**Kick-off memo: self-driving guide robot that carries one standing passenger**

Airport operators want to bring tired or late passengers from security to their gate. The rider steps on from the floor, picks a gate and is driven there; screens on both sides earn advertising money. We plan 100 a year.

**Use**
- One standing adult of up to 120 kg, cabin case (550 x 400 x 230 mm) included; 1.2 m/s; ramps of 1:12; 4 hours on a charge.
- At most 1,050 mm long, 700 wide, 1,650 high and 140 kg empty. It turns round within a 1.4 m circle.
- Step-on height at most 230 mm; at least 400 mm clear width for the rider.

**Loads and safety**
- The rider may pull back with 400 N on the handhold, or lean outward with 400 N at 1.08 m height.
- People will tread on the ends: 1,200 N in the middle of the rear, 800 N in the middle of the front.
- Empty, it must not tip at a side push of 250 N at 1.08 m.
- From full speed it stops within 1.5 m of detecting an obstacle, without throwing the rider.
- ISO 13482; protective stops to PL d.

**Fits**
- One 43 inch upright picture on each side, 529.4 x 941.2 mm; a 13.3 inch touch screen and a boarding pass reader for the rider.
- The airport's chargers have two sprung contacts, 236 mm above the floor and 66 mm apart, giving 29.2 V at 10 A.

**Money and shop**
- Works cost at most 13,000 dollars. Tooling for the whole product at most 30,000 dollars.
- We are a sheet-metal and machine shop with five fitters, and have no moulding presses.

## Design

### What a standing rider asks of two small wheels

I first reckon with 110 kg empty, but the pieces add up to an estimated 126 kg, so I size the drive with that: (126 + 120) x 9.81 = 2,410 N laden. A 1:12 ramp pulls back with 200 N, and rolling takes about 36 N. On 165 mm tyres that is 236 x 0.0825 / 2 = 9.7 N m a wheel. Gathering speed at 0.5 m/s² adds 123 N and makes it 14.8 N m. 1.2 m/s is 139 rpm.

A bought hub motor of 8 N m rated and 20 N m peak reaches this without a gearbox. The level needs only 1.5 N m; a ramp overloads the motor by a fifth, so long ramps need a stronger one. A spring-applied 20 N m brake on each wheel holds the 8.3 N m of a parked, laden robot.

### Layouts weighed

| Choice | Option | At the brief's limits | Result |
|---|---|---|---|
| Wheels | Drive axle under the step, castors in front | With the axle 338 mm behind the middle it sweeps a 1.67 m circle | Over 1.4 m |
| | Drive axle near the middle, four castors, all fixed | At a ramp's foot the tyres hang 322 x 328 / 650 / 12 = 13.5 mm clear | No drive |
| | Same, but drive wheel and front castor share a rocker | 1.12 m circle, six wheels down | Chosen |
| Battery | In the front column | Moves the centre of mass 41 mm forward, to 7 mm behind the pivots | Body nods in a stop |
| | Under the deck, behind the axle | About 48 mm behind the pivots | Chosen |
| Wall skins | Injection moulded | A mould for a 1.3 m piece would swallow the tooling money | Too dear |
| | Hand-laid composite that carries the load | Many hours for five fitters | Too slow |
| | Formed sheet over a steel frame | One cheap form for each shape | Chosen |

### Rockers that put weight on the tyres

Each rocker turns on a 16 mm pin, 110 mm ahead of the axle and 218 mm behind the front castor's contact. The tyre therefore takes 218 / 328 = 66 % of their shared load. I estimate 890 N on both tyres laden, and 760 N when held facing up a ramp: 200 / 760 needs a friction of 0.26.

At a ramp's foot the rocker tilts 4.8° while the body tilts 1.2°. Rubber stops allow 4.3° one way and 4.4° the other, so the 3.6° fits. A spring 50 mm ahead of each pivot helps to hold the empty body on its rear castors, and the front castors on the floor.

### Walls 51 mm thick that must take a lean

The walls stand 560 mm apart outside and 458 mm inside. Each hides a welded frame of 25 x 2 mm square tube (section modulus 1,187 mm³), with its posts bolted to the base.

A 400 N pull on the grip spreads over four posts. The weakest section is at the front posts' lowest cross-tube hole, which leaves 546 mm³ even without its welded sleeve: 100 x 748 / 546 = 137 MPa. The grip itself, 30 x 2 mm tube, sees 400 x 452 / 4 / 1,155 = 39 MPa.

A 400 N lean on one rear post alone would give 400 x 890 / 1,187 = 300 MPa, over the yield of S235. So four rails tie the posts of a wall, and three cross tubes, the grip and the luggage rail tie the walls. With two posts sharing it is 150 MPa in the plain tube. At the upper foot bolt the tube needs the sleeve welded into its 14 mm holes. Its 9 mm bore still leaves only 806 mm³: 200 x 908 / 806 = 225 MPa, too near the yield of 235. The feet need thicker tube or a doubler, and that joint is still to be tested.

The deck is 5 mm aluminium on rails 318 mm apart. A 300 mm strip under 1,200 N sees 76 MPa. It weighs about 5 kg; steel of that thickness would weigh 15 kg.

### Stopping without throwing the rider

A safety laser scanner under the nose starts a ramp of 0.8 m/s²: 1.2 x 0.25 + 1.2² / 1.6 = 1.2 m. Stop buttons use 1.2 m/s². A two-channel safety controller then opens two contactors in series and drops the brakes.

Bumper tubes at both ends ride on sprung sliders with 6 mm of travel. That is a switch's stroke and no cushion, so where no scanner field covers it the robot creeps at 0.06 m/s. Steel rests 0.2 mm under the tubes take feet. The rear tube spans 144 mm between rests: 1,200 x 144 / 4 / 363 = 119 MPa.

### Power and cables

An estimated average of 230 W, waiting between rides included, makes 920 Wh in 4 h. A 25.6 V, 40 Ah lithium iron phosphate pack holds 1,024 Wh and suits the 29.2 V charger.

The 6 and 3.5 mm motor leads enter through the axle's 11 mm bore, with slack beside the rocker. The harness rises through 32 mm grommets in the deck into the front column, where the computer, power board and safety gear sit on one folded spine.

### Pieces, for 100 robots a year

| Pieces | Material | Process, and what it asks |
|---|---|---|
| Beams, end plates, cheeks, lugs, rests, stools, ears | S235 | Laser cut, channels folded; welded, powder coated |
| Rails, posts, cross tubes, sleeves | S235 tube | Sawn, drilled in jigs |
| Belly plate, sill | S235, 2 and 1.5 mm | Laser cut, folded |
| Bumpers | S235 tube | Bent; one radius |
| Deck, ribs, spine, brackets | Aluminium 5052 | Laser cut; the last two folded |
| Rocker arm; hub and cover | Aluminium 6061-T6 | Milled; turned. One arm serves both sides |
| Axle, pivot pin | 42CrMo4 | Turned, ground |
| Castor mount, axle cap, switch carrier | S235 | Laser cut, zinc plated |
| Shells, liners | ABS, 3 mm | Vacuum formed; sides need draft |
| Front cover, recess, knee panel | ABS sheet | Laser cut; the first two bent hot |
| Display bezel, console tray | ABS | Routed, milled |
| Console bezel | Acrylic | Laser cut |
| Horns; lamp lenses and flashes | PA12; resin | Printed, too few for a mould |
| Shell blocks, cleats | ABS | Sawn |
| Sliders, dock block, plugs, spring seats | Acetal | Milled or turned |
| Grip, luggage rail, flanges, guide cone and washer | Stainless 304 | Sawn, turned or laser cut |
| Charging pads, sleeves | Copper, brass | Laser cut, turned; nickel plated |
| Mats, nosing | Rubber | Cut from sheet |
| Springs | Spring steel, stainless | Coiled |
| Power board | FR4 | Etched |

Motors, brakes, castors, displays, battery, driver, computer and sensors are bought.

### Building it, and getting back in

The base is welded and coated first. Scanner, rockers with their motors, and castors follow; then deck, wall frames, bumper sliders, sill, shells, spine, liners and console. Displays go in from outside, their screws reached through plugged holes in the liners, so they can be changed later with the liners in place. The battery comes in from below, then the belly plate closes the underside. Bumpers go on last.

### Check against the brief

| Target | Verdict |
|---|---|
| 120 kg rider | Met; deck 76 MPa against a yield of 160 |
| Cabin case | Met; bay 458 x 351 mm, but the case is lifted over a rail at 0.5 m |
| 1.2 m/s | Met; 139 rpm |
| 1:12 ramp | Missed on long ramps: 9.7 N m against 8 rated. The motor must be rated for over 10 N m, or its overload time must cover the operators' longest ramp. Speeding up uphill needs a friction of about 0.53, so a dry floor |
| 4 h | To be tested; 4.4 h at an average of 230 W, less if it never waits. The operators must name the share of waiting; a low one takes a larger battery |
| Size | Met; 922 x 610 x 1,485 mm, or 690 mm wide with the stance that the side push needs |
| 1.4 m turning circle | Met; 1.12 m, or 1.16 m at 690 mm wide |
| Step, clear width | Met; 201 mm, and 446 mm between screw heads |
| 140 kg empty | To be tested; 126 kg estimated, to which a wider deck, beams and covers add a few kilograms |
| 400 N pull | Met; 137 MPa of S235's 235 |
| 400 N lean | To be tested, with stronger feet; it relies on the ties between posts and on the sleeves welded in at their feet |
| Feet on the ends | Met for strength; rear tube 119 MPa, front rest 800 x 96 / 901 = 85 MPa, both of 235 |
| 250 N side push, empty | Missed, narrowly. Each rocker carries its side at a point 219 mm out, so the tipping edge from there to the rear castor passes 213 mm from the centre of mass: 1,236 x 0.213 / 1.08 = 244 N at 126 kg, and less with the castors turned inward. Before release, wheels, castors and walls must move out 40 mm a side, to 690 mm overall: 1,236 x 0.253 / 1.08 = 290 N, and about 275 N with the castors inward. Deck and cross tubes then span 80 mm more and must be reckoned again, and the horns, covers and cable runs between the middle and the walls laid out anew. The model doesn't have this wider stance yet: it is still 610 mm wide |
| Stop within 1.5 m | Met by calculation; 1.2 m. Riders must try it: brakes dropped at once, as by a bumper, give 2 x 20 / 0.0825 / 246 = 2.0 m/s², and must bite in steps if that throws them |
| ISO 13482, PL d | To be tested, after a risk assessment and a reckoning of each stop's level; the bumpers' single loops may fall short |
| Screens, reader, charger | Met for the reader, and for the screens, which have the sizes asked. The pads lie 66 mm apart at 236 mm, but 24 mm behind the bumper's front: the operators must say whether their contacts reach them |
| Works cost, tooling | Not costed; quotes and fitters' hours must be added up first. Formed skins, hot-bent covers, printed horns and the common arm serve them |

These weak spots stay open:
- The narrow body tips at about 177 N at the console's top. The wider stance makes it about 200 N even with the castors inward, above the 250 x 1.08 / 1.485 = 182 N that the brief's push comes to there.
- With only a heavy case aboard, a stop harder than about 1.3 m/s² makes the body nod onto its stops, and sooner downhill. So does a foot on the front bumper of the empty robot, for which the stops must be reckoned. Down a 1:12 ramp the limit is 1.3 - 9.81 / 12 = 0.5 m/s², under the scanner's 0.8, so without a rider it must go down slower and brake more gently.
- The safety scanner sees the front half only; simpler sensors watch the flanks. A corner could strike a bystander in a turn, so the safety controller holds the corners' swing to 0.06 m/s: it lets the wheels' speeds differ by 0.06 x 0.47 / 0.58 = 0.049 m/s at most, or by 0.06 x 0.55 / 0.58 = 0.057 m/s with the wider stance, and at more it stops the robot on the stop buttons' ramp. Half a turn on the spot then takes 3.14 x 0.58 / 0.06 = 30 s, and bends of less than 1.2 x 0.58 / 0.06 = 11.6 m radius are taken slower than 1.2 m/s. Faster turns need safety scanners for the flanks.
- Sills of 5 mm are crossed rolling, not from a standstill. If the operators' routes ask for that, it needs larger castors.
- Changing the battery needs a lift; do the operators have one?

design.py (build123d, millimetres) builds the pieces and their assembly, and ends with product, the parts list, where each made piece names the folder of its shop programs. Its other words: bodies: what moves as one, the first standing still; joins: how the copies of a body hold; joints: a tree, each at 0 in the pose drawn; stops: copies that meet at the end of a range; rolls: how it runs on the floor; springs: their two ends; cables: drawn only; order: each copy with the way it comes from, and how far; show: about six seconds of the product at work; along: threaded on before the wire is fixed; carries: the load of its use; yearly: how many are made in a year; spec: the ratings, loads, sizes and flows of such a product; drives: what moves each axis; tools: tool points with their payload. Part 1 of 5:

FILE: design.py
"""Rideable airport guide robot: one standing rider, two hub motors that share rockers with the front castors, two rear castors under the step.

x points to the robot's right, y forward from the middle of the side displays, z up from the floor.
"""
import functools
import math

from build123d import *


UP = (Align.CENTER, Align.CENTER, Align.MIN)
DOWN = (Align.CENTER, Align.CENTER, Align.MAX)
SIDES = (-1, 1)  # left, right
CLEAR = {2: 2.4, 3: 3.4, 4: 4.5, 5: 5.5, 6: 6.6, 8: 9}  # ISO 273 medium clearance holes
PANEL_HOLE = {4: 5.5, 5: 7}  # in covers, which float on the welded frames
PITCH = {2: 0.4, 3: 0.5, 4: 0.7, 5: 0.8, 6: 1, 8: 1.25}
SINK = 2.24  # ISO 10642 head, in thread diameters
CLINCH = {3: (4.2, 6.3, 1.5), 4: (5.4, 7.9, 2)}  # self-clinching nuts: hole, body, height
RIVET_NUT = (7, 8.6, 13, 6)  # countersunk blind rivet nut M5: hole, head, length, thread
TAPPING_D, TAPPING_L, PILOT, PILOT_DEPTH = 4.2, 16, 3.3, 17
WELD_NUT = (14, 5.6, 10.5, 0.9)  # DIN 929 M8: across flats, height, pilot, the pilot's height
LARGE_WASHER = (12, 4.3, 1.6)  # DIN 7349 M4
SPRING_WASHER = (7.6, 4.1, 0.9)  # DIN 127 B M4, pressed flat
CIRCLIPS = {16: (15.2, 1.1, 1, 2.2), 18: (17, 1.3, 1.2, 2.4)}  # DIN 471: groove, its width, thickness, the ring's width

# ---------------------------------------------------------------- walls
SEAM_X = 250  # shell and liner meet here
SHELL_DEPTH, LINER_DEPTH, SKIN = 30, 21, 3
FACE_X = SEAM_X + SHELL_DEPTH
SKIN_GAP = 0.5  # between neighbouring covers
CABIN_X = SEAM_X - LINER_DEPTH - SKIN_GAP
REAR_Y, WAIST_Y, FRONT_Y = -472, -341, 393
SKIRT_Z, FOOT_Z, WALL_Z = 42, 259, 1232
NOTCH_Y, NOTCH_Z = 206, 1280  # back of the recess under the console
HORN_IN, HORN_OUT = (189, 1305), (243, 1333)  # the seam across the horn
# Corners of a wall (y, z, radius), and the width of the bevel along the edge that starts at each.
FRONT_EDGE = [(FRONT_Y, 800, 1500, 50), (366, 1200, 220, 26)]
REAR_EDGE = [(REAR_Y, WALL_Z, 75, 32), (REAR_Y, 1000, 60, 26), (WAIST_Y, 884, 10, 32), (WAIST_Y, FOOT_Z, 20, 15), (REAR_Y, FOOT_Z, 58, 32)]
SEAM_DRAFT = 2  # the wall's edges run straight on through the seam, where a steep end closes the shell
HOOD = (*(out + (out - edge) / 6 for out, edge in zip(HORN_OUT, FRONT_EDGE[1])), 240)
HORN_PAST = [2 * inner - notch for inner, notch in zip(HORN_IN, (NOTCH_Y, NOTCH_Z))]
SKIRT_KNEE_R = 1100  # an easy curve, so that the shell fits the router's table
WALL = [(REAR_Y, SKIRT_Z, 36, 22), (140, SKIRT_Z, SKIRT_KNEE_R, 22), (352, 104, 60, 34), (FRONT_Y, 160, 70, 50), *FRONT_EDGE,
        (*HOOD[:2], 12, 10), (*HORN_PAST, 12, 14), (NOTCH_Y, NOTCH_Z, 30, 16), (NOTCH_Y, WALL_Z, 15, 24), *REAR_EDGE]
WHEEL_NOTCH, WHEEL_NOTCH_R = (175, 26, 23), 8  # in the skirt's underside, which curls in toward the drive wheel
BEVEL_BULGE = (0.12, 0.37)  # control point of the bevel's curve, as shares of its width and depth
BEVEL_BLEND = (4, 0.2)  # its blend into the face: width on the face, share of the way to the control point
LINER_BEVEL, LINER_FRONT_Y, LINER_Z, LINER_TRIM = 11, 209, 197, 50
LINER_INSET, LINER_LAP = 5, 4  # the liner's rim tucks inside the shell's, so the seam can't gape or step
LINER_PLUG_D = 13  # over each display screw and the shell's two wing screws: display and shell come off with the liner in place
LINER = [(REAR_Y, LINER_Z - LINER_TRIM, 30), (LINER_FRONT_Y + LINER_TRIM, LINER_Z - LINER_TRIM, 30), (LINER_FRONT_Y + LINER_TRIM, WALL_Z, 30), *REAR_EDGE]

DISPLAY_Z, SCREEN, PANEL = 695, (529.4, 941.2), (550, 960, 12)
DISPLAY_BOX = (220, 300, 20)  # the edge-lit panel's electronics, between the wall's mounts
BEZEL, BEZEL_R, BEZEL_GAP, PICTURE_GAP = (585, 987), 6, 1.5, 1.2
# The glass is as large as the display, and lies in a rebate of the bezel on spacer tape on the metal rim.
# A lean of 200 N in its middle takes 2.4 mm of the 5 behind it, and it takes over 400 N to reach the LCD
GLASS_T, TAPE_T, TAPE_W, BEZEL_T, REBATE_GAP, REBATE_R = 4, 5, 8, 12, 0.5, 4
REBATE, REBATE_DEPTH = (PANEL[0] + 2 * REBATE_GAP, PANEL[1] + 2 * REBATE_GAP), 10
BEZEL_Z, DISPLAY_FLANGE = PANEL[2] + TAPE_T + GLASS_T - REBATE_DEPTH, (583, 2)  # from the display's back
BEZEL_SCREWS, BEZEL_PILOT = [(side * 284, 220 * k) for side in SIDES for k in range(-2, 3)], (2.4, 8.5)  # from behind
VESA = (200, 400)  # VESA 400 x 200, M6, upright
PROBE_D, PROBES = 18, [(314, 241), (314, 215), (-323, 237), (-323, 211)]  # ultrasonic pairs
RANGER, RANGERS, WINDOW_R = (12, 22), [(314, 274), (-365, 224)], 3.5  # infrared range finders
EYE_Z, EYE_D, EYE_STEM = 1119, 18, 8
LENS_PROUD, TAIL_Y, TAIL_Z, TAIL_STEP_Z = 4, -382, 128, 192
TAIL_X, TAIL_WIDE_X = (241, 257), 232
LED_AT, LED, LED_HOLE = (241, 160), (8, 50, 2), 5
FLASH_Z, FLASH_X, FLASH_PROUD = (1238, 1310), (252, 262), 1.2

# ---------------------------------------------------------------- console and front column
CONSOLE_AT, CONSOLE_TILT = (0, 141, 1411), 42  # the middle of its glass
CONSOLE, CONSOLE_R, CONSOLE_FLOOR, CONSOLE_LEDGE = (470, 222, 28), 12, 7, 4
CONSOLE_EDGES, TRAY_SINK = (6, 2), (9, 3)  # radii at back and face; counterbores
CONSOLE_BEZEL = (454, 207)
TOUCH_X, TOUCH_SCREEN, TOUCH = -36, (294, 165), (312, 184, 18)  # 13.3 inch
TOUCH_HOLES = [(x, y) for x in (-100, 100) for y in (25, 80)]
READER_AT, READER_WINDOW, READER = (172, 30), (56, 44), (66, 54, 18)  # boarding pass reader
READER_HOLES = [(-25, 0), (25, 0)]
CONSOLE_WAY = (0, -42, 26)  # cable hole: x, y, diameter
# Sections of a horn: inner point, outer point, half width, inner and outer bevel.
HORN = [(HORN_IN, HORN_OUT, FACE_X, 14, 26), ((150, 1317), (207, 1365), 265, 16, 26), ((92, 1330), (160, 1398), 228, 16, 26)]
RIB_X, RIB_T, RIB_Z, RIB_TIP_Y, RIB_TAP, RIB_DRILL = 180, 12, 1258, 108, 11, 14
RIB_LEG, RIB_FOOT_Z = 24, 1150  # down the spine
HORN_X, HORN_BOSS, HORN_SCREWS = RIB_X + RIB_T / 2, 10, [(202, 1332), (163, 1349)]
CONSOLE_SCREWS = [(side * RIB_X, y) for side in SIDES for y in (-55, -20)]
RIB_SCREWS = [(side * RIB_X, z) for side in SIDES for z in (1165, 1285)]
SHELF_Z, DASH_Y = 1214, 120
KNEE_X, KNEE_Y, KNEE_Z = CABIN_X - 3, 207, (202, 1092)  # it clears the mat and the liners' screws
KNEE_TABS_X, KNEE_TAB_W, KNEE_TAB_Z, KNEE_SLOT = (-192, -64, 64, 192), 30, 187, (36, 5)  # its foot stands in slots of the deck
LIP_X, LIP_Z = 182, 1067  # the dash ends in a lip between the knee panel's upper corners
RECESS = [(101, 1331, 0), (178, 1318, 50), (NOTCH_Y, NOTCH_Z, 30), (NOTCH_Y, SHELF_Z, 10), (DASH_Y, SHELF_Z, 15),
          (DASH_Y, 1160, 25), (KNEE_Y, 1106, 12), (KNEE_Y, LIP_Z, 0)]
RECESS_SCREWS = [(side * 56, 1260) for side in SIDES]
RECESS_TAPER = (30, 52)  # the lining narrows with the horns
COVER_Z, COVER_GAP = 184, 1.5  # lower edge of the front cover, and its gap to the shells
FRONT = [(FRONT_Y, COVER_Z, 0), *(c[:3] for c in FRONT_EDGE), HOOD, (166, 1394, 0)]
VENT, VENT_PITCH, INLET_Z = (60, 5), 11, 330
STOP_AT, STOP_HOLE, START_HOLE = (-165, 160), 22.3, 19.2
FRONT_STOP, STOP_WINDOW = (1060, 370), 33  # z, y of its bracket; its head passes through the cover
GRIP, GRIP_Y = (30, 2), 60
GUARD_D, GUARD_Y = 12, -150  # the bright rail across the luggage bay
FLANGE, FLANGE_PITCH, BAR_FIT = (76, 34, 3), 58, 0.1  # the bars slide in between the liners, and their screws take up the play

# ---------------------------------------------------------------- deck, sill and bumpers
DECK_Z, DECK_T = 195, 5  # top of the plate
DECK = [(231, -452, 4), (231, 214, 3), (222, 223, 3), (222, 388, 12)]
DECK_WAY, BATTERY_WAY = (197, 270, 32), (-28, 240)  # cable holes: x, y, diameter; a third for the battery's leads
MAT_Y, MAT_T, MAT_R, MAT_X = (-431, 206), 3, 12, CABIN_X - 0.5
SWITCH_MAT_Y, MAT_LEAD_W = GUARD_Y - 6, 7  # the switch mat ends at the rail, so that luggage can't stand in for a rider
SILL_T, SILL_X = 1.5, SEAM_X - 1
SILL = [(MAT_Y[0] - 1, DECK_Z + SILL_T, 0), (REAR_Y, DECK_Z + SILL_T, 18), (REAR_Y, 54, 24), (REAR_Y + 21, 42, 0)]
SILL_SCREW_X, SILL_SCREW_Z = 190, 145
SILL_TOP_SCREWS = [(side * 212, -442) for side in SIDES]
NOSING_X, NOSING_T, NOSING_Z = 192, 1.5, 152
NOSING = [(SILL[0][0], SILL[0][1] + NOSING_T, 0), (REAR_Y - NOSING_T, SILL[1][1] + NOSING_T, SILL[1][2] + NOSING_T), (REAR_Y - NOSING_T, NOSING_Z, 0)]
SILL_PROBE_Z, SOCKET_AT, SOCKET_D = 132, (-18, 79), 16
BUMPER_D, BUMPER_WALL, BUMPER_X, BUMPER_R, BUMPER_TAIL = 18, 2, 293, 60, 14
# Each bumper: the way that it faces, y of its stubs, y of its cross run, z.
BUMPERS = {"Rear": (-1, -387, -492, 107), "Front": (1, 297, 412, 176)}
STRAP_AT, STRAP_W, STRAP_T = (14, -408), 14, 2  # the antistatic strap under the sill
STUB_W, STUB_WINDOW, SADDLE = 20, (32, 27), 4.5
PLUG_D, PLUG_L, PLUG_HEAD = 13.8, 24, 3  # fills the tube under its screw
GUIDE_X, GUIDE_D, GUIDE_L, BUMPER_TRAVEL = 255, 10, 50, 6  # ISO 7379 shoulder screw
# Both sliders float sideways. The left one seats on a 90 degree cone, which centres the bumper and turns a side push into travel;
# the right one on a flat washer, so that the tube's width may be 2 mm off without lifting either from its switch
SIDE_TRAVEL, CONE_D, CONE_LAND, GUIDE_WASHER = 2.5, 20, 3, (23, 10.3)
SLIDER, SLIDER_OUT, SLIDER_BORE, SLIDER_POCKET = (33, GUIDE_L - BUMPER_TRAVEL - CONE_LAND, 22), 13, 10.5, (15.5, 20)
BUMPER_SPRING = dict(wire=1.2, outer=14.5, active_coils=7, free_length=44, fitted_length=SLIDER_POCKET[1] + BUMPER_TRAVEL)
LUG = (35, 24)
RESTS_X, REST_GAP, REST_TIP, REST_ROOT, REST_BACK = (-216, -72, 72, 216), 0.2, 6, 16, 24  # under the rear bumper, which is trodden on
REST_Z, NOSE_REST_Z = (z - BUMPER_D / 2 - REST_GAP for *_, z in BUMPERS.values())
NOSE_REST_Y = BUMPERS["Front"][2] + BUMPER_D / 4  # the front bumper slides on a rest in the middle and on a tongue of each end plate
SWITCH, SWITCH_PITCH, SWITCH_PRESSED = (19.8, 10.2, 6.4), 9.5, 8  # subminiature microswitch
CARRIER, CARRIER_T = [(-10, 6, 2), (14, 6, 1.5), (14, 10, 1.5), (41, 10, 3)], 4
CARRIER_SLOTS, CARRIER_SET = (22, 34), 2  # each switch is set on its slots, 2 either way

# ---------------------------------------------------------------- base frame
RAIL, RAIL_X, RAIL_Y, RAIL_BEVEL = (30, 3), 159, (-466, 325), 15
RAIL_Z = DECK_Z - DECK_T - RAIL[0]  # underside
TUBE_R = 4
DECK_SCREWS_Y = (-400, -220, -20, 160, 300)
BEAM_T, BEAM_R, BEAM_X = 4, 5, 224
BEAMS = {"Rear": (REAR_Y + SILL_T, -280), "Front": (175, RAIL_Y[1])}
FLANGES_Z, WEB_Z = {"Rear": (100, 120), "Front": (130, 100)}, RAIL_Z - BEAM_T  # the beams open downward: their flanges' edges, their webs' underside
BEAM_WAY, BEAM_WAY_D = (SOCKET_AT[0], -368), 25  # for the sill's cables
PLATE_T, THICK_T = 8, 12  # end plates; lugs and axle caps
END_PLATES = {"Rear": [(-468, 92, 4), (-333, 92, 8), (-316, 72, 4), (-278, 72, 4), (-278, 190, 2), (-455, 190, 6), (-468, 175, 6)],
              "Front": [(173, 72, 4), (217, 72, 4), (238, 100, 8), (327, 100, 4), (342, 130, 15), (NOSE_REST_Y, NOSE_REST_Z - REST_TIP, 3), (NOSE_REST_Y, NOSE_REST_Z, 1),
                        (365, NOSE_REST_Z, 10), (338, 194, 6), (238, 194, 4), (226, 190, 4), (173, 190, 2)]}
NOSE_REST = [(184, RAIL_Z, 0), (327, RAIL_Z, 4), (340, 152, 10), (402, 152, 10), (NOSE_REST_Y, NOSE_REST_Z - REST_TIP, 3), (NOSE_REST_Y, NOSE_REST_Z, 1),
             (390, NOSE_REST_Z, 6), (370, 186, 10), (300, 186, 40), (184, 170, 3)]
CASTOR_X, CASTOR_Y = {"Rear": 176, "Front": 187}, {"Rear": -378, "Front": 272}  # as far out as they can swivel with 10 mm clear all round
STOOL = (80, 104)  # a channel under the rear beam for each rear castor
CASTOR_D, CASTOR_W, CASTOR_H, CASTOR_TRAIL = 75, 25, 100, 24
CASTOR_PLATE, CASTOR_HOLES = (77, 67, 2.5), (61.5, 51.5)
BELLY_T, BELLY_Z, BELLY_Y, BELLY_LIP, BELLY_X = 2, 50, (-290, 185), 40, (110, 235)
BELLY_BAY = (-178, 20)  # open for the wheels and brakes
BELLY_SCREWS = {end: [(side * 80, y) for side in SIDES] for end, y in zip(BEAMS, (-318, 213))}  # its lips lie under the beams' webs

# ---------------------------------------------------------------- wall frames
TUBE = (25, 2)
CRUSH_D, CRUSH_HOLE, WELD_CHAMFER = 14, 14.25, 16.75  # sleeves welded through the tubes, so that the M8 bolts clamp solid steel
FRAME_IN = BEAM_X + PLATE_T
FRAME_X, FRAME_OUT = FRAME_IN + TUBE[0] / 2, FRAME_IN + TUBE[0]
POST_Y, POST_Z, POST_BOLTS_Z = {"Rear": -302.5, "Front": 197.5}, (74, 1190), (87, 172)
SPAN = (POST_Y["Rear"] + TUBE[0] / 2, POST_Y["Front"] - TUBE[0] / 2)
TOP_Z, TOP_Y = POST_Z[1] + TUBE[0] / 2, (-410, SPAN[1] + TUBE[0])
BOTTOM_Z = 205  # the bottom rail backs the liner's lower edge, where feet and luggage push
MOUNT_Z = (DISPLAY_Z - VESA[1] / 2, DISPLAY_Z + VESA[1] / 2)
WING_Z, WING_Y, WING_SCREW_Y = 1080, (-430, SPAN[0] - TUBE[0]), -410
LINER_SCREWS_Z = (290, 690, 1140)
CROSS_Y, CROSS_Z = TOP_Y[1] + TUBE[0] / 2, (455, 770, 1080)
KNEE_SCREW_X, SPINE_SCREW_X, DASH_SCREW_X = 200, 170, 140  # the last only in use on the top tube
EAR, EAR_REACH, EAR_X = (117, 25, 6), 105, 247
EARS = [(WING_Y[1], -1, 1030), (WING_Y[1], -1, 1140), (SPAN[0], 1, 145), (SPAN[1], -1, 145), *((TOP_Y[1], 1, z) for z in (340, 660, 980))]  # root, way, z
EAR_HOLES, EAR_HOLE_D = [(root + way * EAR_REACH, z) for root, way, z in EARS], 7.5  # the shell floats 1.6 either way under large washers
BLOCK_D, BLOCK_L = 18, FACE_X - SKIN - EAR_X - EAR[2]
# Behind and above the display the shell is a narrow strip. Screws through liner and tube draw cleats in it onto the rear post and the top rail.
CLEATS_Z, CLEATS_Y, CLEAT_HOLE = (340, 560, 790), (-230, -60, 109), 6.5
CLEAT, CLEAT_BEVEL = (14, 50, FACE_X - SKIN - FRAME_OUT), (5.5, 1.8)  # the bevel follows the shell's

# ---------------------------------------------------------------- hub motor, along its axle from the tyre's middle
WHEEL_X, AXLE_Y, TYRE_D, TYRE_W = 235, -80, 165, 46
AXLE_Z, RIM_END = TYRE_D / 2, TYRE_W / 2
RIM_D, LIP_D, LIP_T, HUB_FACE, HUB_NOSE_D = 136, 142, 3, 32, 50
ROTOR_D, MAGNET_D, STATOR_D, STACK, WINDING = 120, 108, 107, (-13, 15), 4.5
HUB_ROOM_D, HUB_FLOOR = 114, 21
INNER_BEARING, OUTER_BEARING = (20, 42, 12, 27, 35), (17, 30, 7, 21.2, 25.8)  # 6004 and 6903: bore, outside, width, the rings' shoulders
INNER_BEARING_Z, RELIEF = -25, 1.5
HUB_RELIEF_D, COVER_RELIEF_D = 25, 36
COVER_T, SPIGOT, COVER_PCD, COVER_SCREWS = 5, 4, 128, 6
COVER_TAP, COVER_DRILL = 11, 14
ENCODER_BORE, ENCODER_D, HEAD_R, HEAD_PITCH = 50, 60, 27.5, 24
COVER_BOSS, SLEEVE, SLEEVE_FLATS = (52, -31), (30, 22, -44), 27
SHANK_D, NECK_D, AXLE_END, AXLE_FLAT, AXLE_BORE, COLLAR_D, SEAT_D, SEAT_Z = 19.9, 18, -94, 7.5, 11, 25, 22, -1
AXLE_BORE_DEPTH, AXLE_MOUTH, LEAD_HOLE, LEAD_Z = 88, 12.5, 8, -8
KEY, KEY_Z, KEY_DEPTH = (14, 6, 6), 8, 3.5  # DIN 6885 A
BRAKE_D, BRAKE_L, BRAKE_COIL, BRAKE_PCD, BRAKE_ANGLES = 110, 31, 17, 72, (-90, 0, 90)
BOWDEN_D, BOWDEN_R, BOWDEN_Z, BOWDEN_STOP = 5, 64, 12, 30  # the hand release's cable: sheath, and where it stops on the brake
PRESS, SLIP, END_FLOAT = 0.01, 0.04, 0.1  # bearing seats N7 and g6; spigots and running pins; behind the end bearing and the circlips

# ---------------------------------------------------------------- suspension, from the axle
# Each side's drive wheel and front castor share a rocker, so all six wheels keep to the floor. The body stands on the pivots and on the rear castors,
# which are fast to the frame behind the rider. The pivots lie a third of the way to the front castors: the tyres take most of their load, and the body's weight stays behind them in a stop.
ARM_T, ARM_UNDER, PIVOT, PIVOT_D, BUSH = 27.5, 0.5 - AXLE_FLAT, (110, 50), 16, (18, 12, 24, 1)
NOSE_U, NOSE_V = CASTOR_Y["Front"] - AXLE_Y, (CASTOR_H - AXLE_Z, CASTOR_H + THICK_T - AXLE_Z)  # the castor mount is the rocker's nose
ARM_U, BOSS_V, ARM_CHAMFER = (-50, 308), PIVOT[1] + 20, 0.5
SPRING_U, SPRING_V = 160, 27.5
BUFFER, BUFFERS = (20, 25, 10), [(PIVOT[0] - 95, 44.5), (NOSE_U, NOSE_V[1])]  # bump stop under the rail, rebound stop under the front beam
ARM = [(ARM_U[0], ARM_UNDER, 4), (ARM_U[1], ARM_UNDER, 14), (ARM_U[1], NOSE_V[0], 2), (200, NOSE_V[0], 12), (184, SPRING_V, 8), (PIVOT[0] + 26, SPRING_V, 8),
       (PIVOT[0] + 18, BOSS_V, 14), (PIVOT[0] - 12, BOSS_V, 14), (PIVOT[0] - 34, BUFFERS[0][1], 12), (ARM_U[0], BUFFERS[0][1], 4)]
CAP, CAP_PITCH, CAP_TAP, CAP_DRILL = (60, ARM_T), 38, 21, 24
MOUNT_SCREWS_U, MOUNT_TAIL_U = (-76, -56), -88  # from the castor's swivel
BUFFER_TAP, BUFFER_DRILL, ARM_FIXTURES = 12, 16, [(130, 10), (250, 5)]  # the last hold the arm while it is milled
SEAT_PEG, SEAT_DISC, SEAT_SPIGOT = (10, 6), (28, 3), (21, 8)
# Ahead of the pivot: it keeps the empty robot on its rear castors, and the front castors on the floor on a climb.
SPRING = dict(wire=3.8, outer=30, active_coils=4.5, free_length=53, fitted_length=RAIL_Z - AXLE_Z - SPRING_V - 2 * SEAT_DISC[1])
CHEEK_T, CHEEK = 6, [(-19, -19, 18), (19, -19, 18), (22, 50, 3), (-22, 50, 3)]
PIN_HEAD, PIN_GROOVE, PIN_END = (22, 3), CIRCLIPS[PIVOT_D][:2], 2.5
PIN_GRIP = RAIL[0] + 2 * CHEEK_T + 0.6
KEEPER_U, KEEPER_NOTCH = 11.6, 6  # a screw's head in a notch keeps the pin from turning

# ---------------------------------------------------------------- electrics
SPINE_Y, SPINE_T, SPINE_X, SPINE_LIP, SPINE_Z, SPINE_LIP_Z = CROSS_Y + TUBE[0] / 2, 2, 200, 26, (440, 1300), 740
SPINE_DEPTH = FRONT_Y - SKIN - SPINE_Y
SPINE_FACE = SPINE_Y + SPINE_T
RECESS_STANDOFF = (7.1, round(SPINE_FACE - NOTCH_Y - SKIN))  # M4: its hole, its length
SPINE_WING = [(SPINE_LIP_Z, 138, 0), (1130, 118, 80), (SPINE_Z[1], 22, 0)]  # z, depth
COVER_SCREW_X, COVER_SCREWS_Z = SPINE_X + 16, (470, 715)
WING_WAY, WING_WAY_D = (600, 27), 25  # z, depth
DRIVER_WAY_D = 14  # through the spine's wings to the shells' screws
# The battery hangs between the rails behind the drive axle, by a flange under each; the belly plate guards it.
BATTERY, BATTERY_Y, BATTERY_Z = (260, 180, 125), -185, BELLY_Z + BELLY_T + 4
BATTERY_FLANGE, BATTERY_FLANGE_Y, BATTERY_HOLES = (2 * RAIL_X + 20, 110, 3), -205, (2 * RAIL_X, 90)
BATTERY_SOCKET_L, BATTERY_SOCKET_Z = 8, 135  # its sockets (x, width, height) face forward, above the motors' leads
BATTERY_SOCKETS = {"power": (20, 36, 36), "charger": (80, 22, 16), "data": (-25, 22, 16), "dock": (-65, 22, 20)}
SIDE_DUCT_X = BATTERY[0] / 2 + 6  # the leads to the sill pass between battery and rail
DRIVER, DRIVER_Y, DRIVER_HOLES = (130, 97, 32), 62, (144, 70)
# On the spine: x and z, size, holes.
CONTACTOR, CONTACTOR_X = ((52, 70, 58), (0, 54)), 145
UNITS = {"Computer": ((0, 865), (180, 130, 55), (75, 75)), "Converter": ((-120, 525), (74, 74, 32), (60, 0)), "Breaker": ((75, 525), (36, 80, 47), (0, 60)),
         "Contactor": ((CONTACTOR_X, 525), *CONTACTOR), "Upper contactor": ((CONTACTOR_X, 675), *CONTACTOR), "Safety controller": ((-150, 685), (70, 100, 45), (0, 80))}
BREAKER_HANDLE, BREAKER_HOLE, BREAKER_WINDOW = (14, 7, 24), 32, 50  # the main switch is worked from the luggage bay
BOARD_AT, BOARD, BOARD_HOLES, STANDOFF = (0, 675), (200, 130, 1.6), [(x, y) for x in (-95, 10, 95) for y in (-60, 60)], 8
PLUG_ROW, PLUG_COLUMN, INLET_PITCH = 55, 90, 7.2
PLUGS = {**{name: (x, -PLUG_ROW) for name, x in (("supply", -76), ("converter", -50), ("right display", -28), ("left display", -6), ("right brake", 24), ("left brake", 38), ("rear bus", 54), ("driver", 74))},
         **{name: (-PLUG_COLUMN, y) for name, y in (("lower contactor", -10), ("upper contactor", 8), ("right bus", 35))},
         **{name: (PLUG_COLUMN, y) for name, y in (("safety outputs", -30), ("safety inputs", 1), ("left bus", 35))},
         **{name: (x, PLUG_ROW) for name, x in (("right fan", -84), ("right drop", -69.5), ("start", -52.5), ("front stop", -38), ("release", -24), ("charger", -13), ("battery", -1),
                                                ("computer", 24), ("shelf stop", 44), ("left drop", 66), ("left fan", 84))}}
FANS, FAN, FAN_HOLES = [(-140, 1000), (140, 1000)], (60, 25, 57), 50
SPEAKER_AT, SPEAKER, SPEAKER_HOLES = (0, 1150), (66, 33, 61), 53
SPINE_WAYS = [(-100, 1130), (100, 1130)]  # to the shelf
CAMERA, CAMERAS, CAMERA_HOLES = (90, 25, 25), [(502, 361), (987, 349)], 45  # z of its middle, y of its back
PERCHES = {"Lower camera bracket": CAMERAS[0], "Upper camera bracket": CAMERAS[1], "Stop bracket": FRONT_STOP}
TILTS = {"Lower camera bracket": 0, "Upper camera bracket": 30, "Stop bracket": 0}  # the upper camera watches the floor from 0.6 m on for stair edges
PERCH_W, PERCH_T, PERCH_Z, PERCH_PITCH, PERCH_SCREW_Z = 64, 3, (-32, 22), 40, -12
CLIP, CLIP_T = (24, 16, 24), 1.5
DECK_CLIPS = [*((x, y) for x in (-60, 100) for y in (0, 140, 260)), *((side * BATTERY[0] / 2, y) for side in SIDES for y in (-300, -70)),
              *((BATTERY_WAY[0], y) for y in (55, 160)), *((side * DECK_WAY[0], 190) for side in SIDES)]
BELLY_CLIPS = [(side * 50, -2) for side in SIDES]
PAD_Z, PAD, PAD_X, PAD_PITCH, PAD_BOSS = 236, (50, 26, 4), 33, 30, (130, 36, 3)
DOCK, DOCK_SCREW_X, DOCK_POCKET = (200, 28, 66), 85, (120, 20, 19)
PAD_SLEEVE, PAD_SLEEVE_HOLE, PAD_FLANGE = (8, DOCK[1] + PAD_BOSS[2] - DOCK_POCKET[2]), 8.2, (12, 2)  # pad, sleeve and terminal are clamped metal to metal
RING_TERMINAL_BARE_HOLE = 4.3  # hole in the palm
RING_TERMINAL_BARE_B = 8  # palm width
RING_TERMINAL_BARE_T = 1.6  # palm thickness
RING_TERMINAL_BARE_L = 18  # length overall
RING_TERMINAL_BARE_TUBE = 4.2  # tube diameter
RING_TERMINAL_BARE_INNER = 2.6  # tube bore
RING_TERMINAL_BARE_BARREL = 7  # tube length for the crimp
SCANNER_Z, SCANNER, SCANNER_HEAD, SCANNER_HOLES = 122, (80, 56, 80), 39, [(-28, 0), (28, 0)]  # on the front beam, head down: it scans under the skirts
DROPS, DROP, DROP_HOLES = {"Rear": (100, -440), "Front": (170, 362)}, (34, 14, 20), [(-11, 0), (11, 0)]  # they guard creeping and reversing
DROP_WINDOW = 18  # in the rear beam
RELEASE_AT, RELEASE, RELEASE_HOLES, RELEASE_HANDLE = (62, 350), (50, 40, 24), [(-16, 0), (16, 0)], (88, 12, 10)  # under the nose, out of the rider's reach


# ================================================================ drawing aids
def heading(a, b):
    return Vector(b[0] - a[0], b[1] - a[1]).normalized()


def left_of(way):
    return Vector(-way.Y, way.X)


def moved(corners, gaps, closed=True):
    """The corners (u, v, radius) after each edge has moved to its left by its gap."""
    count, out = len(corners), []
    gaps = gaps if isinstance(gaps, list) else [gaps] * count
    for k, (u, v, r, *_) in enumerate(corners):
        a, b = heading(corners[k - 1], corners[k]), heading(corners[k], corners[(k + 1) % count])
        if not closed and k in (0, count - 1):
            spot = Vector(u, v) + left_of(a if k else b) * gaps[k]
        else:
            turn = a.cross(b).Z
            spot = Vector(u, v) + (b * gaps[k - 1] - a * gaps[k]) / turn
            r = r and max(r - math.copysign(1, turn) * (gaps[k - 1] + gaps[k]) / 2, 0.5)
        out.append((spot.X, spot.Y, r))
    return out


def rounded(corners):
    """A closed wire in the XY plane through the corners (u, v, radius)."""
    arcs, edges = [], []
    for before, corner, after in zip([corners[-1], *corners], corners, [*corners[1:], corners[0]]):
        a, b, spot = heading(before, corner), heading(corner, after), Vector(*corner[:2])
        reach = corner[2] * math.tan(math.radians(a.get_angle(b)) / 2)
        arcs.append((spot - a * reach, a, spot + b * reach))
    for (start, way, end), following in zip(arcs, [*arcs[1:], arcs[0]]):
        if start != end:
            edges.append(Edge.make_tangent_arc(start, way, end))
        edges.append(Edge.make_line(end, following[0]))
    return Wire(edges)


def shape(corners, plane=Plane.XY):
    """The face inside the corners, looking along the plane's normal."""
    area = sum(a[0] * b[1] - a[1] * b[0] for a, b in zip(corners, [*corners[1:], corners[0]]))
    return plane * Face(rounded(corners if area > 0 else corners[::-1]))


def band(path, thickness, plane=Plane.YZ):
    """The section of a bent sheet that lies to the left of its path."""
    return shape([*path, *moved(path, thickness, False)[::-1]], plane)


def symmetric(half):
    """A whole outline from the corners of its right half."""
    return [*half, *((-u, v, r) for u, v, r in half[::-1])]


def grid(across, along, at=(0, 0)):
    """The corners of a hole pattern; two holes if one pitch is 0."""
    return sorted({(at[0] + i * across / 2, at[1] + j * along / 2) for i in SIDES for j in SIDES})


def circle(diameter, angles):
    return [(diameter / 2 * math.cos(math.radians(a)), diameter / 2 * math.sin(math.radians(a))) for a in angles]


def facing(at, out, x=None):
    """A place whose z axis points along out."""
    out = Vector(out)
    return Plane(at, x or ((0, 1, 0) if abs(out.X) > 0.9 else (1, 0, 0)), out).location


def on_path(path, edge, z, x=0):
    """The place at height z on a straight stretch of a bent sheet's face, looking out of it."""
    (y0, z0, *_), (y1, z1, *_) = path[edge], path[edge + 1]
    inward = left_of(heading(path[edge], path[edge + 1]))
    return facing((x, y0 + (y1 - y0) * (z - z0) / (z1 - z0), z), (0, -inward.X, -inward.Y))


def bevel(width, depth, wall=0):
    """Points (inset, depth under the face) and outward normals along a bevel, or along the inside of its wall."""
    crease, bulge = Vector(width, 0), Vector(BEVEL_BULGE[0] * width, BEVEL_BULGE[1] * depth)
    shoulder, out = crease + (bulge - crease) * BEVEL_BLEND[1], []
    for p0, p1, p2, steps in ((Vector(width + BEVEL_BLEND[0], 0), crease, shoulder, 50), (shoulder, bulge, Vector(0, depth), 66)):
        for t in (k / 50 for k in range(steps)):
            normal = left_of(((p1 - p0) * (1 - t) + (p2 - p1) * t).normalized())
            out.append((p0 * (1 - t) ** 2 + p1 * 2 * t * (1 - t) + p2 * t * t - normal * wall, normal))
    return out


@functools.cache
def inset_at(width, depth, wall, level):
    points = [p for p, _ in bevel(width, depth, wall)]
    a, b = next((a, b) for a, b in zip(points, points[1:]) if a.Y - 1e-6 <= level <= b.Y)
    return a.X + (b.X - a.X) * (level - a.Y) / (b.Y - a.Y)


def dished(corners, depth, wall=0, past=0, blend=(0, 0.25, 1)):
    """A flat face at z = depth, bevelled down to its outline at z = 0; with wall, the room inside, which runs past the rim."""
    def loft_through(top, bottom, shares):
        levels = [top + (bottom - top) * share for share in shares]
        return Solid.make_loft([Pos(0, 0, depth - level) * rounded(moved(corners, [inset_at(c[3], depth, wall, level) for c in corners])) for level in levels])

    shoulder = wall + BEVEL_BLEND[1] * BEVEL_BULGE[1] * (depth - 2 * wall)
    crown, side = loft_through(wall, shoulder, blend), loft_through(shoulder, depth + past, (0, 0.17, 0.4, 0.68, 1))
    return Solid(Shell([*crown.faces().sort_by(Axis.Z)[1:], *side.faces().sort_by(Axis.Z)[:-1]]))


def mirrored(piece, about=Plane.XY):
    with BuildPart() as other:
        add(piece.mirror(about))
    return other.part


def turned(profile):
    """A solid of revolution about z from its corners (radius, z)."""
    with BuildPart() as piece:
        with BuildSketch(Plane.XZ):
            Polygon(*profile, align=None)
        revolve(axis=Axis.Z)
    return piece.part


def ring(outside, bore, low, high):
    return turned([(bore / 2, low), (outside / 2, low), (outside / 2, high), (bore / 2, high)])


def tapped(d, depth, drilled):
    """A blind tapped hole that goes down from z = 0, with the tap drill's point."""
    core = (d - PITCH[d]) / 2
    return turned([(0, -drilled - 0.6 * core), (core, -drilled), (core, -depth), (d / 2, -depth), (d / 2, 0), (0, 0)])


def sunk(d, depth):
    """A countersunk clearance hole that goes down from z = 0."""
    head, hole = SINK * d / 2, CLEAR[d] / 2
    return turned([(0, -depth), (hole, -depth), (hole, hole - head), (head, 0), (0, 0)])


# ================================================================ skin
# On the walls' pieces x is the robot's y, y its z, and z runs across from the seam.
LINER_SCREWS = [*((y, z) for y in POST_Y.values() for z in LINER_SCREWS_Z), (WING_SCREW_Y, WING_Z)]
DISPLAY_SCREWS = grid(*VESA, (0, DISPLAY_Z))
CLEAT_SCREWS = [*((POST_Y["Rear"], z) for z in CLEATS_Z), *((y, TOP_Z) for y in CLEATS_Y)]
LINER_PLUGS = [*DISPLAY_SCREWS, *((y, z) for y, z in EAR_HOLES if y < WAIST_Y)]
BARS = [(GRIP_Y, TOP_Z), (GUARD_Y, MOUNT_Z[0])]
FLANGE_SCREWS = [spot for bar in BARS for spot in grid(FLANGE_PITCH, 0, bar)]
STUB_WINDOWS = [(stub_y - way * BUMPER_TRAVEL / 2, z) for way, stub_y, _, z in BUMPERS.values()]
KNEE_SCREWS = [(side * KNEE_SCREW_X, z) for z in CROSS_Z for side in SIDES]
DASH_NUTS = grid(2 * DASH_SCREW_X, 0, (0, CROSS_Z[-1]))
DASH_SCREWS = [facing((x, KNEE_Y, z), (0, -1, 0)) for x, z in DASH_NUTS]
HOOD_SCREWS = [on_path(RECESS, 0, 1324, side * RIB_X) for side in SIDES]
BACK_SCREWS = [on_path(RECESS, 2, z, x) for x, z in RECESS_SCREWS]
COVER_SCREWS_AT = [on_path(FRONT, 0, z, side * COVER_SCREW_X) for side in SIDES for z in COVER_SCREWS_Z]
COVER_TOP_SCREWS = [on_path(FRONT, 2, 1300, side * RIB_X) for side in SIDES]
COVER_LOW_SCREWS = [on_path(FRONT, 0, PAD_Z, side * DOCK_SCREW_X) for side in SIDES]
STOPS = [Location((*STOP_AT, SHELF_Z)), facing((0, *FRONT_STOP[::-1]), (0, 1, 0))]
START = Location((-STOP_AT[0], STOP_AT[1], SHELF_Z))
CONSOLE_PLACE = Location(CONSOLE_AT, (CONSOLE_TILT, 0, 0))
SCREEN_Z, TRAY_Z = -SKIN, CONSOLE_FLOOR - CONSOLE[2]  # the console's ledge and floor


def eye_place():
    """On the bevel of the left wing's rear edge, in the left shell's coordinates."""
    spot, normal = bevel(REAR_EDGE[0][3], SHELL_DEPTH)[82]
    return facing((REAR_Y + spot.X, EYE_Z, spot.Y - SHELL_DEPTH), (normal.X, 0, normal.Y), (0, 1, 0))


@functools.cache
def shell_body(wall=0, past=0):
    """A shell's outer shape; with wall, the room inside it."""
    blank = dished(WALL, SHELL_DEPTH, wall, past)
    end = facing(HORN_IN, left_of(heading(HORN_IN, HORN_OUT)), (0, 0, 1)) * Rot(0, SEAM_DRAFT, 0) * Pos(0, 0, -wall)
    with BuildPart() as body:
        add(blank)
        with Locations(end):
            Box(4 * SHELL_DEPTH, 6 * SHELL_DEPTH, 2 * SHELL_DEPTH, align=UP, mode=Mode.SUBTRACT)
        if not wall:
            fillet([edge for edge in body.faces().filter_by(Plane(end))[0].edges() if edge.center().Z > 1], SKIN)
    return body.part


def shell_windows():
    with BuildSketch(Plane.XY.offset(SHELL_DEPTH + 1)) as windows:
        with Locations((0, DISPLAY_Z)):
            RectangleRounded(BEZEL[0] + 2 * BEZEL_GAP, BEZEL[1] + 2 * BEZEL_GAP, BEZEL_R + BEZEL_GAP)
        with Locations(*PROBES):
            Circle(PROBE_D / 2)
        with Locations(*RANGERS):
            RectangleRounded(*RANGER, WINDOW_R)
        with Locations(*STUB_WINDOWS):
            RectangleRounded(*STUB_WINDOW, WINDOW_R)
    return windows.sketch


def wheel_notch():
    with BuildSketch() as notch:
        with Locations((AXLE_Y, SKIRT_Z + WHEEL_NOTCH_R)):
            RectangleRounded(*WHEEL_NOTCH[:2], WHEEL_NOTCH_R)
    return notch.sketch


@functools.cache
def make_right_shell():
    """Formed white ABS, the mirror image of the left one"""
    body, room, windows, notch = shell_body(), shell_body(SKIN, 1), shell_windows(), wheel_notch()
    with BuildPart() as shell:
        add(body)
        add(room, mode=Mode.SUBTRACT)
        extrude(windows, -2 * SKIN, mode=Mode.SUBTRACT)
        extrude(notch, WHEEL_NOTCH[2], both=True, mode=Mode.SUBTRACT)
    return shell.part


def make_left_shell():
    blank = make_right_shell().mirror(Plane.XY)
    with BuildPart() as shell:
        add(blank)
        with Locations(eye_place()):
            Cylinder(EYE_STEM / 2, 4 * SKIN, mode=Mode.SUBTRACT)
    return shell.part


def liner_body(wall=0, past=0):
    """A liner's outer shape; with wall, the room inside it."""
    return Pos(0, 0, -LINER_LAP) * dished([(*corner, LINER_BEVEL) for corner in moved(LINER, LINER_INSET)], LINER_DEPTH + LINER_LAP, wall, past, (0, 0.06, 0.3, 1))


@functools.cache
def make_left_liner():
    """Formed black ABS, open toward the deck and the front column."""
    body, room = liner_body(), liner_body(SKIN, 1)
    with BuildPart() as liner:
        add(body)
        add(room, mode=Mode.SUBTRACT)
        with Locations((LINER_FRONT_Y, LINER_Z, -2 * LINER_LAP)):
            Box(WALL_Z, WALL_Z, 2 * LINER_DEPTH, align=(Align.MAX, Align.MIN, Align.MIN), mode=Mode.INTERSECT)
        with BuildSketch(Plane.XY.offset(LINER_DEPTH)):
            with Locations(*LINER_SCREWS, *FLANGE_SCREWS):
                Circle(PANEL_HOLE[5] / 2)
            with Locations(*CLEAT_SCREWS):
                Circle(PANEL_HOLE[4] / 2)
            with Locations(*LINER_PLUGS):
                Circle(LINER_PLUG_D / 2)
        extrude(amount=-SKIN, mode=Mode.SUBTRACT)
    return liner.part


def make_right_liner():
    return mirrored(make_left_liner())


@functools.cache
def make_right_tail_lens():
    """The orange strip round the foot's corner; it is bonded to the shell and lies over liner and sill."""
    corner = REAR_EDGE[-1][:3]
    strip, apron = [(TAIL_Y, FOOT_Z, 0), corner, (REAR_Y, TAIL_Z, 0)], [(REAR_Y, TAIL_STEP_Z, 0), (REAR_Y, TAIL_Z, 0)]
    strip, apron, foot = (moved(path, -LENS_PROUD, False) for path in (strip, apron, [*strip[:2], (REAR_Y, LINER_Z + 2, 0)]))
    with BuildPart() as lens:
        extrude(band(strip, 2 * LENS_PROUD, Plane.XY.offset(SKIN_GAP)), TAIL_X[1] - SEAM_X - SKIN_GAP)
        add(shell_body(), mode=Mode.SUBTRACT)
        extrude(band(strip, LENS_PROUD - 0.2, Plane.XY.offset(TAIL_X[0] - SEAM_X)), SEAM_X + SKIN_GAP - TAIL_X[0])
        extrude(band(foot, LENS_PROUD + LINER_INSET - SKIN_GAP, Plane.XY.offset(TAIL_X[0] - SEAM_X)), SEAM_X - SKIN_GAP - TAIL_X[0])  # down to the liner
        extrude(band(apron, LENS_PROUD - 0.2, Plane.XY.offset(TAIL_WIDE_X - SEAM_X)), TAIL_X[0] - TAIL_WIDE_X)
        with Locations(facing((REAR_Y, LED_AT[1], LED_AT[0] + LED[0] / 2 + 1 - SEAM_X), (-1, 0, 0), (0, 0, 1))):  # slides over the lamp as the shell goes on
            Box(3 * LED[0], LED[1] + 3, LED[2] + 0.5, align=(Align.MAX, Align.CENTER, Align.MIN), mode=Mode.SUBTRACT)
    return lens.part


def make_left_tail_lens():
    return mirrored(make_right_tail_lens())

@functools.cache
def make_right_flash():
    """The orange strip on the front of the horn."""
    edge = [(FRONT_Y - 20, FRONT_EDGE[1][1] - 100, 0), FRONT[2], (*HORN_OUT, 0)]
    with BuildPart() as flash:
        extrude(band(moved(edge, -FLASH_PROUD, False), 24, Plane.XY.offset(FLASH_X[0] - SEAM_X)), FLASH_X[1] - FLASH_X[0])
        with Locations((FRONT_Y, FLASH_Z[0], 0)):
            Box(FRONT_Y, FLASH_Z[1] - FLASH_Z[0], 2 * SHELL_DEPTH, align=(Align.MAX, Align.MIN, Align.CENTER), mode=Mode.INTERSECT)
        add(shell_body(), mode=Mode.SUBTRACT)
    return flash.part


def make_left_flash():
    return mirrored(make_right_flash())


def make_front_cover():
    """White ABS, bent hot to the walls' front edge"""
    with BuildPart() as cover:
        extrude(band(FRONT, SKIN), SEAM_X - COVER_GAP, both=True)
        with Locations(*(on_path(FRONT, 2, HORN_OUT[1], side * SEAM_X) for side in SIDES)):  # it narrows between the horns
            Box(2 * (SEAM_X - HORN_X + SKIN_GAP), SEAM_X, SEAM_X, align=(Align.CENTER, Align.MAX, Align.CENTER), mode=Mode.SUBTRACT)
        with Locations(*COVER_SCREWS_AT, *COVER_TOP_SCREWS, *COVER_LOW_SCREWS):
            Cylinder(PANEL_HOLE[4] / 2, 3 * SKIN, mode=Mode.SUBTRACT)
        with Locations(on_path(FRONT, 1, FRONT_STOP[0])):
            Cylinder(STOP_WINDOW / 2, 3 * SKIN, mode=Mode.SUBTRACT)
        for edge, ((z, _), tilt) in enumerate(zip(CAMERAS, TILTS.values())):
            dip = CAMERA[2] * math.sin(math.radians(tilt))
            with BuildSketch(Plane(on_path(FRONT, edge, z - 1.6 * dip))):
                RectangleRounded(CAMERA[0] + 4, CAMERA[1] + 4 + 1.2 * dip, CAMERA[1] / 2)
            extrude(amount=-SKIN, mode=Mode.SUBTRACT)
        with BuildSketch(Plane.XZ.offset(-FRONT_Y)):
            with Locations((0, PAD_Z)):
                RectangleRounded(PAD_BOSS[0] + 2, PAD_BOSS[1] + 2, 5)
            with Locations((0, INLET_Z)), GridLocations(VENT[0] + 12, VENT_PITCH, 4, 5):
                SlotOverall(*VENT)
        extrude(amount=SKIN, mode=Mode.SUBTRACT)
    return cover.part


def make_knee_panel():
    """The service panel at the head of the luggage bay"""
    half = [(KNEE_X, KNEE_Z[0], SKIN), (KNEE_X, KNEE_Z[1], SKIN), (LIP_X + 1, KNEE_Z[1], SKIN), (LIP_X + 1, LIP_Z - 1, 1)]
    tab = symmetric([(-KNEE_TAB_W / 2, KNEE_Z[0], SKIN), (-KNEE_TAB_W / 2, KNEE_TAB_Z, SKIN)])
    foot = [(x + u, z, r) for x in KNEE_TABS_X for u, z, r in tab]
    with BuildPart() as panel:
        with BuildSketch():
            add(shape([*foot, *symmetric(half)]))
            with Locations(*KNEE_SCREWS):
                Circle(PANEL_HOLE[5] / 2, mode=Mode.SUBTRACT)
            with Locations(UNITS["Breaker"][0]):
                Circle(BREAKER_WINDOW / 2, mode=Mode.SUBTRACT)
            with Locations(*FANS), GridLocations(0, VENT_PITCH, 1, 6):
                SlotOverall(*VENT, mode=Mode.SUBTRACT)
        extrude(amount=SKIN)
    return panel.part


def make_recess():
    """Black ABS, bent hot: the lining of the hood, the shelf and the dash."""
    wide, step_z = SEAM_X - 2 * SKIN_GAP, WALL_Z - LINER_INSET + 2.5
    outline = symmetric([(LIP_X, 0, 0), (LIP_X, KNEE_Z[1] + 1, 0), (CABIN_X, KNEE_Z[1] + 1, 0), (CABIN_X, step_z - LINER_BEVEL, 0),
                         (CABIN_X + LINER_BEVEL - 2, step_z, 0), (wide, step_z, 0), (wide, CONSOLE_AT[2], 0)])
    with BuildPart() as recess:
        extrude(band(RECESS, SKIN), SEAM_X, both=True)
        extrude(shape(outline, Plane.XZ), FRONT_Y, both=True, mode=Mode.INTERSECT)
        for side in SIDES:
            corner = [(side * (wide - RECESS_TAPER[0]), 0, 0), (side * wide, 0, 0), (side * wide, -RECESS_TAPER[1], 0)]
            extrude(shape(corner, Plane(on_path(RECESS, 0, RECESS[0][1]))), 2 * SKIN, both=True, mode=Mode.SUBTRACT)
        for places, hole in ((DASH_SCREWS, PANEL_HOLE[5]), (HOOD_SCREWS + BACK_SCREWS, PANEL_HOLE[4]), (STOPS[:1], STOP_HOLE), ([START], START_HOLE)):
            with Locations(*places):
                Cylinder(hole / 2, 3 * SKIN, mode=Mode.SUBTRACT)
        with BuildSketch(Plane(on_path(RECESS, 5, 1130))):  # slots for the speaker
            with GridLocations(0, VENT_PITCH, 1, 5):
                SlotOverall(*VENT)
        extrude(amount=-SKIN, mode=Mode.SUBTRACT)
    return recess.part


def horn_section(inner, outer, half, low, high, wall=0, shift=0):
    """A cut through the horn: a wall's section, carried inboard to the middle of the console rib."""
    way = heading(inner, outer)
    plane = Plane((0, *inner), (1, 0, 0), (0, -way.Y, way.X)).offset(shift)
    bottom, top = wall, math.dist(inner, outer) - wall
    edge, face = half - SHELL_DEPTH - wall, half - wall
    knee, low, high = face - BEVEL_BULGE[1] * SHELL_DEPTH, low - wall, high - wall
    curves = [[(RIB_X, bottom), (edge, bottom)], [(edge, bottom), (knee, bottom + BEVEL_BULGE[0] * low), (face, bottom + low)], [(face, bottom + low), (face, top - high)],
              [(face, top - high), (knee, top - BEVEL_BULGE[0] * high), (edge, top)], [(edge, top), (RIB_X, top)], [(RIB_X, top), (RIB_X, bottom)]]
    return plane * Wire([Edge.make_bezier(*curve) for curve in curves])


def under_lining(gap, plane):
    """What lies under and behind the hood's lining, and gap above it."""
    lining = moved([(0, RECESS[0][1] + RECESS[0][0] * (RECESS[0][1] - RECESS[1][1]) / (RECESS[1][0] - RECESS[0][0]), 0), *RECESS[1:4]], SKIN + gap, False)
    return shape([*lining, (0, SHELF_Z, 0)], plane)


def over_console_back(plane):
    """What lies above the console's back."""
    corners = [(CONSOLE_PLACE * Pos(0, side * CONSOLE[1], z)).position for side, z in ((-1, -CONSOLE[2]), (1, -CONSOLE[2]), (1, CONSOLE[1]), (-1, CONSOLE[1]))]
    return shape([(corner.Y, corner.Z, 0) for corner in corners], plane)


@functools.cache
def make_right_horn():
    """Carries the wall's front edge on up to the console; hollow, and open toward its rib."""
    body = Solid.make_loft([horn_section(*row, shift=SKIN_GAP * (k == 0)) for k, row in enumerate(HORN)])
    room = Solid.make_loft([horn_section(*row, SKIN, k - 1) for k, row in enumerate(HORN)])
    bosses = [facing((HORN_X, y, z), (1, 0, 0)) for y, z in HORN_SCREWS]
    with BuildPart() as hollow:
        add(room)
        extrude(under_lining(SKIN, Plane.YZ), 2 * FACE_X, mode=Mode.SUBTRACT)
        with Locations(*bosses):
            Cylinder(HORN_BOSS / 2, FACE_X, mode=Mode.SUBTRACT)
    with BuildPart() as horn:
        add(body)
        add(hollow.part, mode=Mode.SUBTRACT)
        extrude(under_lining(0, Plane.YZ), 2 * FACE_X, mode=Mode.SUBTRACT)
        extrude(over_console_back(Plane.YZ), 2 * FACE_X, mode=Mode.SUBTRACT)
        split(bisect_by=Plane.YZ.offset(HORN_X))
        with Locations(*bosses):
            Cylinder(PILOT / 2, PILOT_DEPTH, align=UP, mode=Mode.SUBTRACT)
    return horn.part


def make_left_horn():
    return mirrored(make_right_horn(), Plane.YZ)


def rib_holes():
    """The tapped holes in a console rib's edges, each looking out of the rib, in its coordinates."""
    places = [*(CONSOLE_PLACE * Pos(x, y, -CONSOLE[2]) for x, y in CONSOLE_SCREWS), *(facing((x, SPINE_FACE, z), (0, -1, 0)) for x, z in RIB_SCREWS),
              *(place * Pos(0, 0, -SKIN) for place in HOOD_SCREWS + COVER_TOP_SCREWS)]
    return [facing((HORN_X - RIB_T, 0, 0), (1, 0, 0)).inverse() * place for place in places if place.position.X > 0]


def make_console_rib():
    """Stands on the spine, and carries console, horn, hood lining and the front cover's top"""
    _, _, shoulder, hood, end = moved(FRONT, SKIN, False)
    slope, onward, neck_z = heading(shoulder, hood), heading(hood, end), SPINE_Z[1] + 4
    leg = [(SPINE_FACE, RIB_FOOT_Z, 0), (SPINE_FACE + RIB_LEG, RIB_FOOT_Z, 4), (SPINE_FACE + RIB_LEG, RIB_Z, 15)]
    outline = [*leg, (hood[0] + (RIB_Z - hood[1]) * slope.X / slope.Y, RIB_Z, 4), hood, (end[0] + 20 * onward.X, end[1] + 20 * onward.Y, 0),
               (RIB_TIP_Y, end[1], 0), (RIB_TIP_Y, neck_z, 0), (SPINE_FACE, neck_z, 3)]
    hole = tapped(4, RIB_TAP, RIB_DRILL)
    with BuildPart() as rib:
        with BuildSketch():
            add(shape(outline))
            add([under_lining(0, Plane.XY), over_console_back(Plane.XY)], mode=Mode.SUBTRACT)
            with Locations(*HORN_SCREWS):
                Circle(CLEAR[4] / 2, mode=Mode.SUBTRACT)
        extrude(amount=RIB_T)
        with Locations(*rib_holes()):
            add(hole, mode=Mode.SUBTRACT)
    return rib.part


def console_fixings():
    """Where the touch screen and the pass reader are screwed to the tray, with each thread."""
    return [(TOUCH_X + x, y, 4) for x, y in TOUCH_HOLES] + [(READER_AT[0] + x, READER_AT[1] + y, 3) for x, y in READER_HOLES]


def make_console_tray():
    with BuildPart() as tray:
        with BuildSketch():
            RectangleRounded(*CONSOLE[:2], CONSOLE_R)
        extrude(amount=-CONSOLE[2])
        fillet(tray.edges().group_by(Axis.Z)[0], CONSOLE_EDGES[0])
        fillet(tray.edges().group_by(Axis.Z)[-1], CONSOLE_EDGES[1])
        for grow, depth in ((SKIN_GAP, SCREEN_Z), (-CONSOLE_LEDGE, TRAY_Z)):
            with BuildSketch():
                RectangleRounded(CONSOLE_BEZEL[0] + 2 * grow, CONSOLE_BEZEL[1] + 2 * grow, BEZEL_R + SKIN_GAP)
            extrude(amount=depth, mode=Mode.SUBTRACT)
        for x, y, thread in console_fixings():
            with Locations((x, y, TRAY_Z)):
                Hole(CLEAR[thread] / 2)
        with Locations(*((x, y, TRAY_Z) for x, y in CONSOLE_SCREWS)):
            Hole(CLEAR[4] / 2)
            Cylinder(TRAY_SINK[0] / 2, TRAY_SINK[1], align=DOWN, mode=Mode.SUBTRACT)
        with Locations((*CONSOLE_WAY[:2], TRAY_Z)):
            Hole(CONSOLE_WAY[2] / 2)
    return tray.part


def make_display_bezel():
    """Gloss black ABS. Its rebate carries the glass and its lip laps it all round; screws through the display's flanges draw it down."""
    with BuildPart() as bezel:
        with BuildSketch():
            RectangleRounded(*BEZEL, BEZEL_R)
            RectangleRounded(SCREEN[0] + 2 * PICTURE_GAP, SCREEN[1] + 2 * PICTURE_GAP, REBATE_R, mode=Mode.SUBTRACT)
        extrude(amount=BEZEL_T)
        with BuildSketch():
            RectangleRounded(*REBATE, REBATE_R)
        extrude(amount=REBATE_DEPTH, mode=Mode.SUBTRACT)
        with Locations(*BEZEL_SCREWS):
            Cylinder(BEZEL_PILOT[0] / 2, BEZEL_PILOT[1], align=UP, mode=Mode.SUBTRACT)
    return bezel.part


def make_console_bezel():
    """Gloss black acrylic; it laps the touch screen's own glass, which the finger reaches through its window."""
    with BuildPart() as bezel:
        with BuildSketch():
            RectangleRounded(*CONSOLE_BEZEL, BEZEL_R)
            for at, (wide, high) in (((TOUCH_X, 0), TOUCH_SCREEN), (READER_AT, READER_WINDOW)):
                with Locations(at):
                    RectangleRounded(wide + 2 * PICTURE_GAP, high + 2 * PICTURE_GAP, 2, mode=Mode.SUBTRACT)
        extrude(amount=SKIN)
    return bezel.part


def make_sill():
    with BuildPart() as sill:
        extrude(band(SILL, SILL_T), SILL_X, both=True)
        with Locations(*((x, y, DECK_Z) for x, y in SILL_TOP_SCREWS)):
            Cylinder(CLEAR[4] / 2, 4 * SILL_T, mode=Mode.SUBTRACT)
        with BuildSketch(Plane.XZ.offset(-REAR_Y)):
            for spots, hole in ((grid(2 * SILL_SCREW_X, 0, (0, SILL_SCREW_Z)), CLEAR[4]), ([(0, SILL_PROBE_Z)], PROBE_D),
                                ([SOCKET_AT], SOCKET_D + 0.2), (grid(2 * LED_AT[0], 0, (0, LED_AT[1])), LED_HOLE)):
                with Locations(*spots):
                    Circle(hole / 2)
            with Locations(*((x, REST_Z - REST_ROOT / 2) for x in RESTS_X)):
                RectangleRounded(PLATE_T + 3, REST_ROOT + 3, 1)
        extrude(amount=-SILL_T, mode=Mode.SUBTRACT)
    return sill.part


def make_nosing():
    """The rubber tread over the sill's nose."""
    with BuildPart() as nosing:
        extrude(band(NOSING, NOSING_T), NOSING_X, both=True)
    return nosing.part


def make_layer(half, rear, front):
    with BuildPart() as layer:
        with BuildSketch():
            with Locations((0, (rear + front) / 2)):
                RectangleRounded(2 * half, front - rear, MAT_R)
        extrude(amount=MAT_T)
    return layer.part


def make_mat():
    return make_layer(MAT_X, *MAT_Y)


def make_underlay():
    """Levels the luggage bay with the switch mat, whose lead runs beside it"""
    return make_layer(MAT_X - MAT_LEAD_W, SWITCH_MAT_Y + 1, MAT_Y[1])


def bumper_leg(end):
    """From a bumper's open ends to its cross run."""
    _, stub_y, run_y, _ = BUMPERS[end]
    return abs(run_y - stub_y) + BUMPER_TAIL
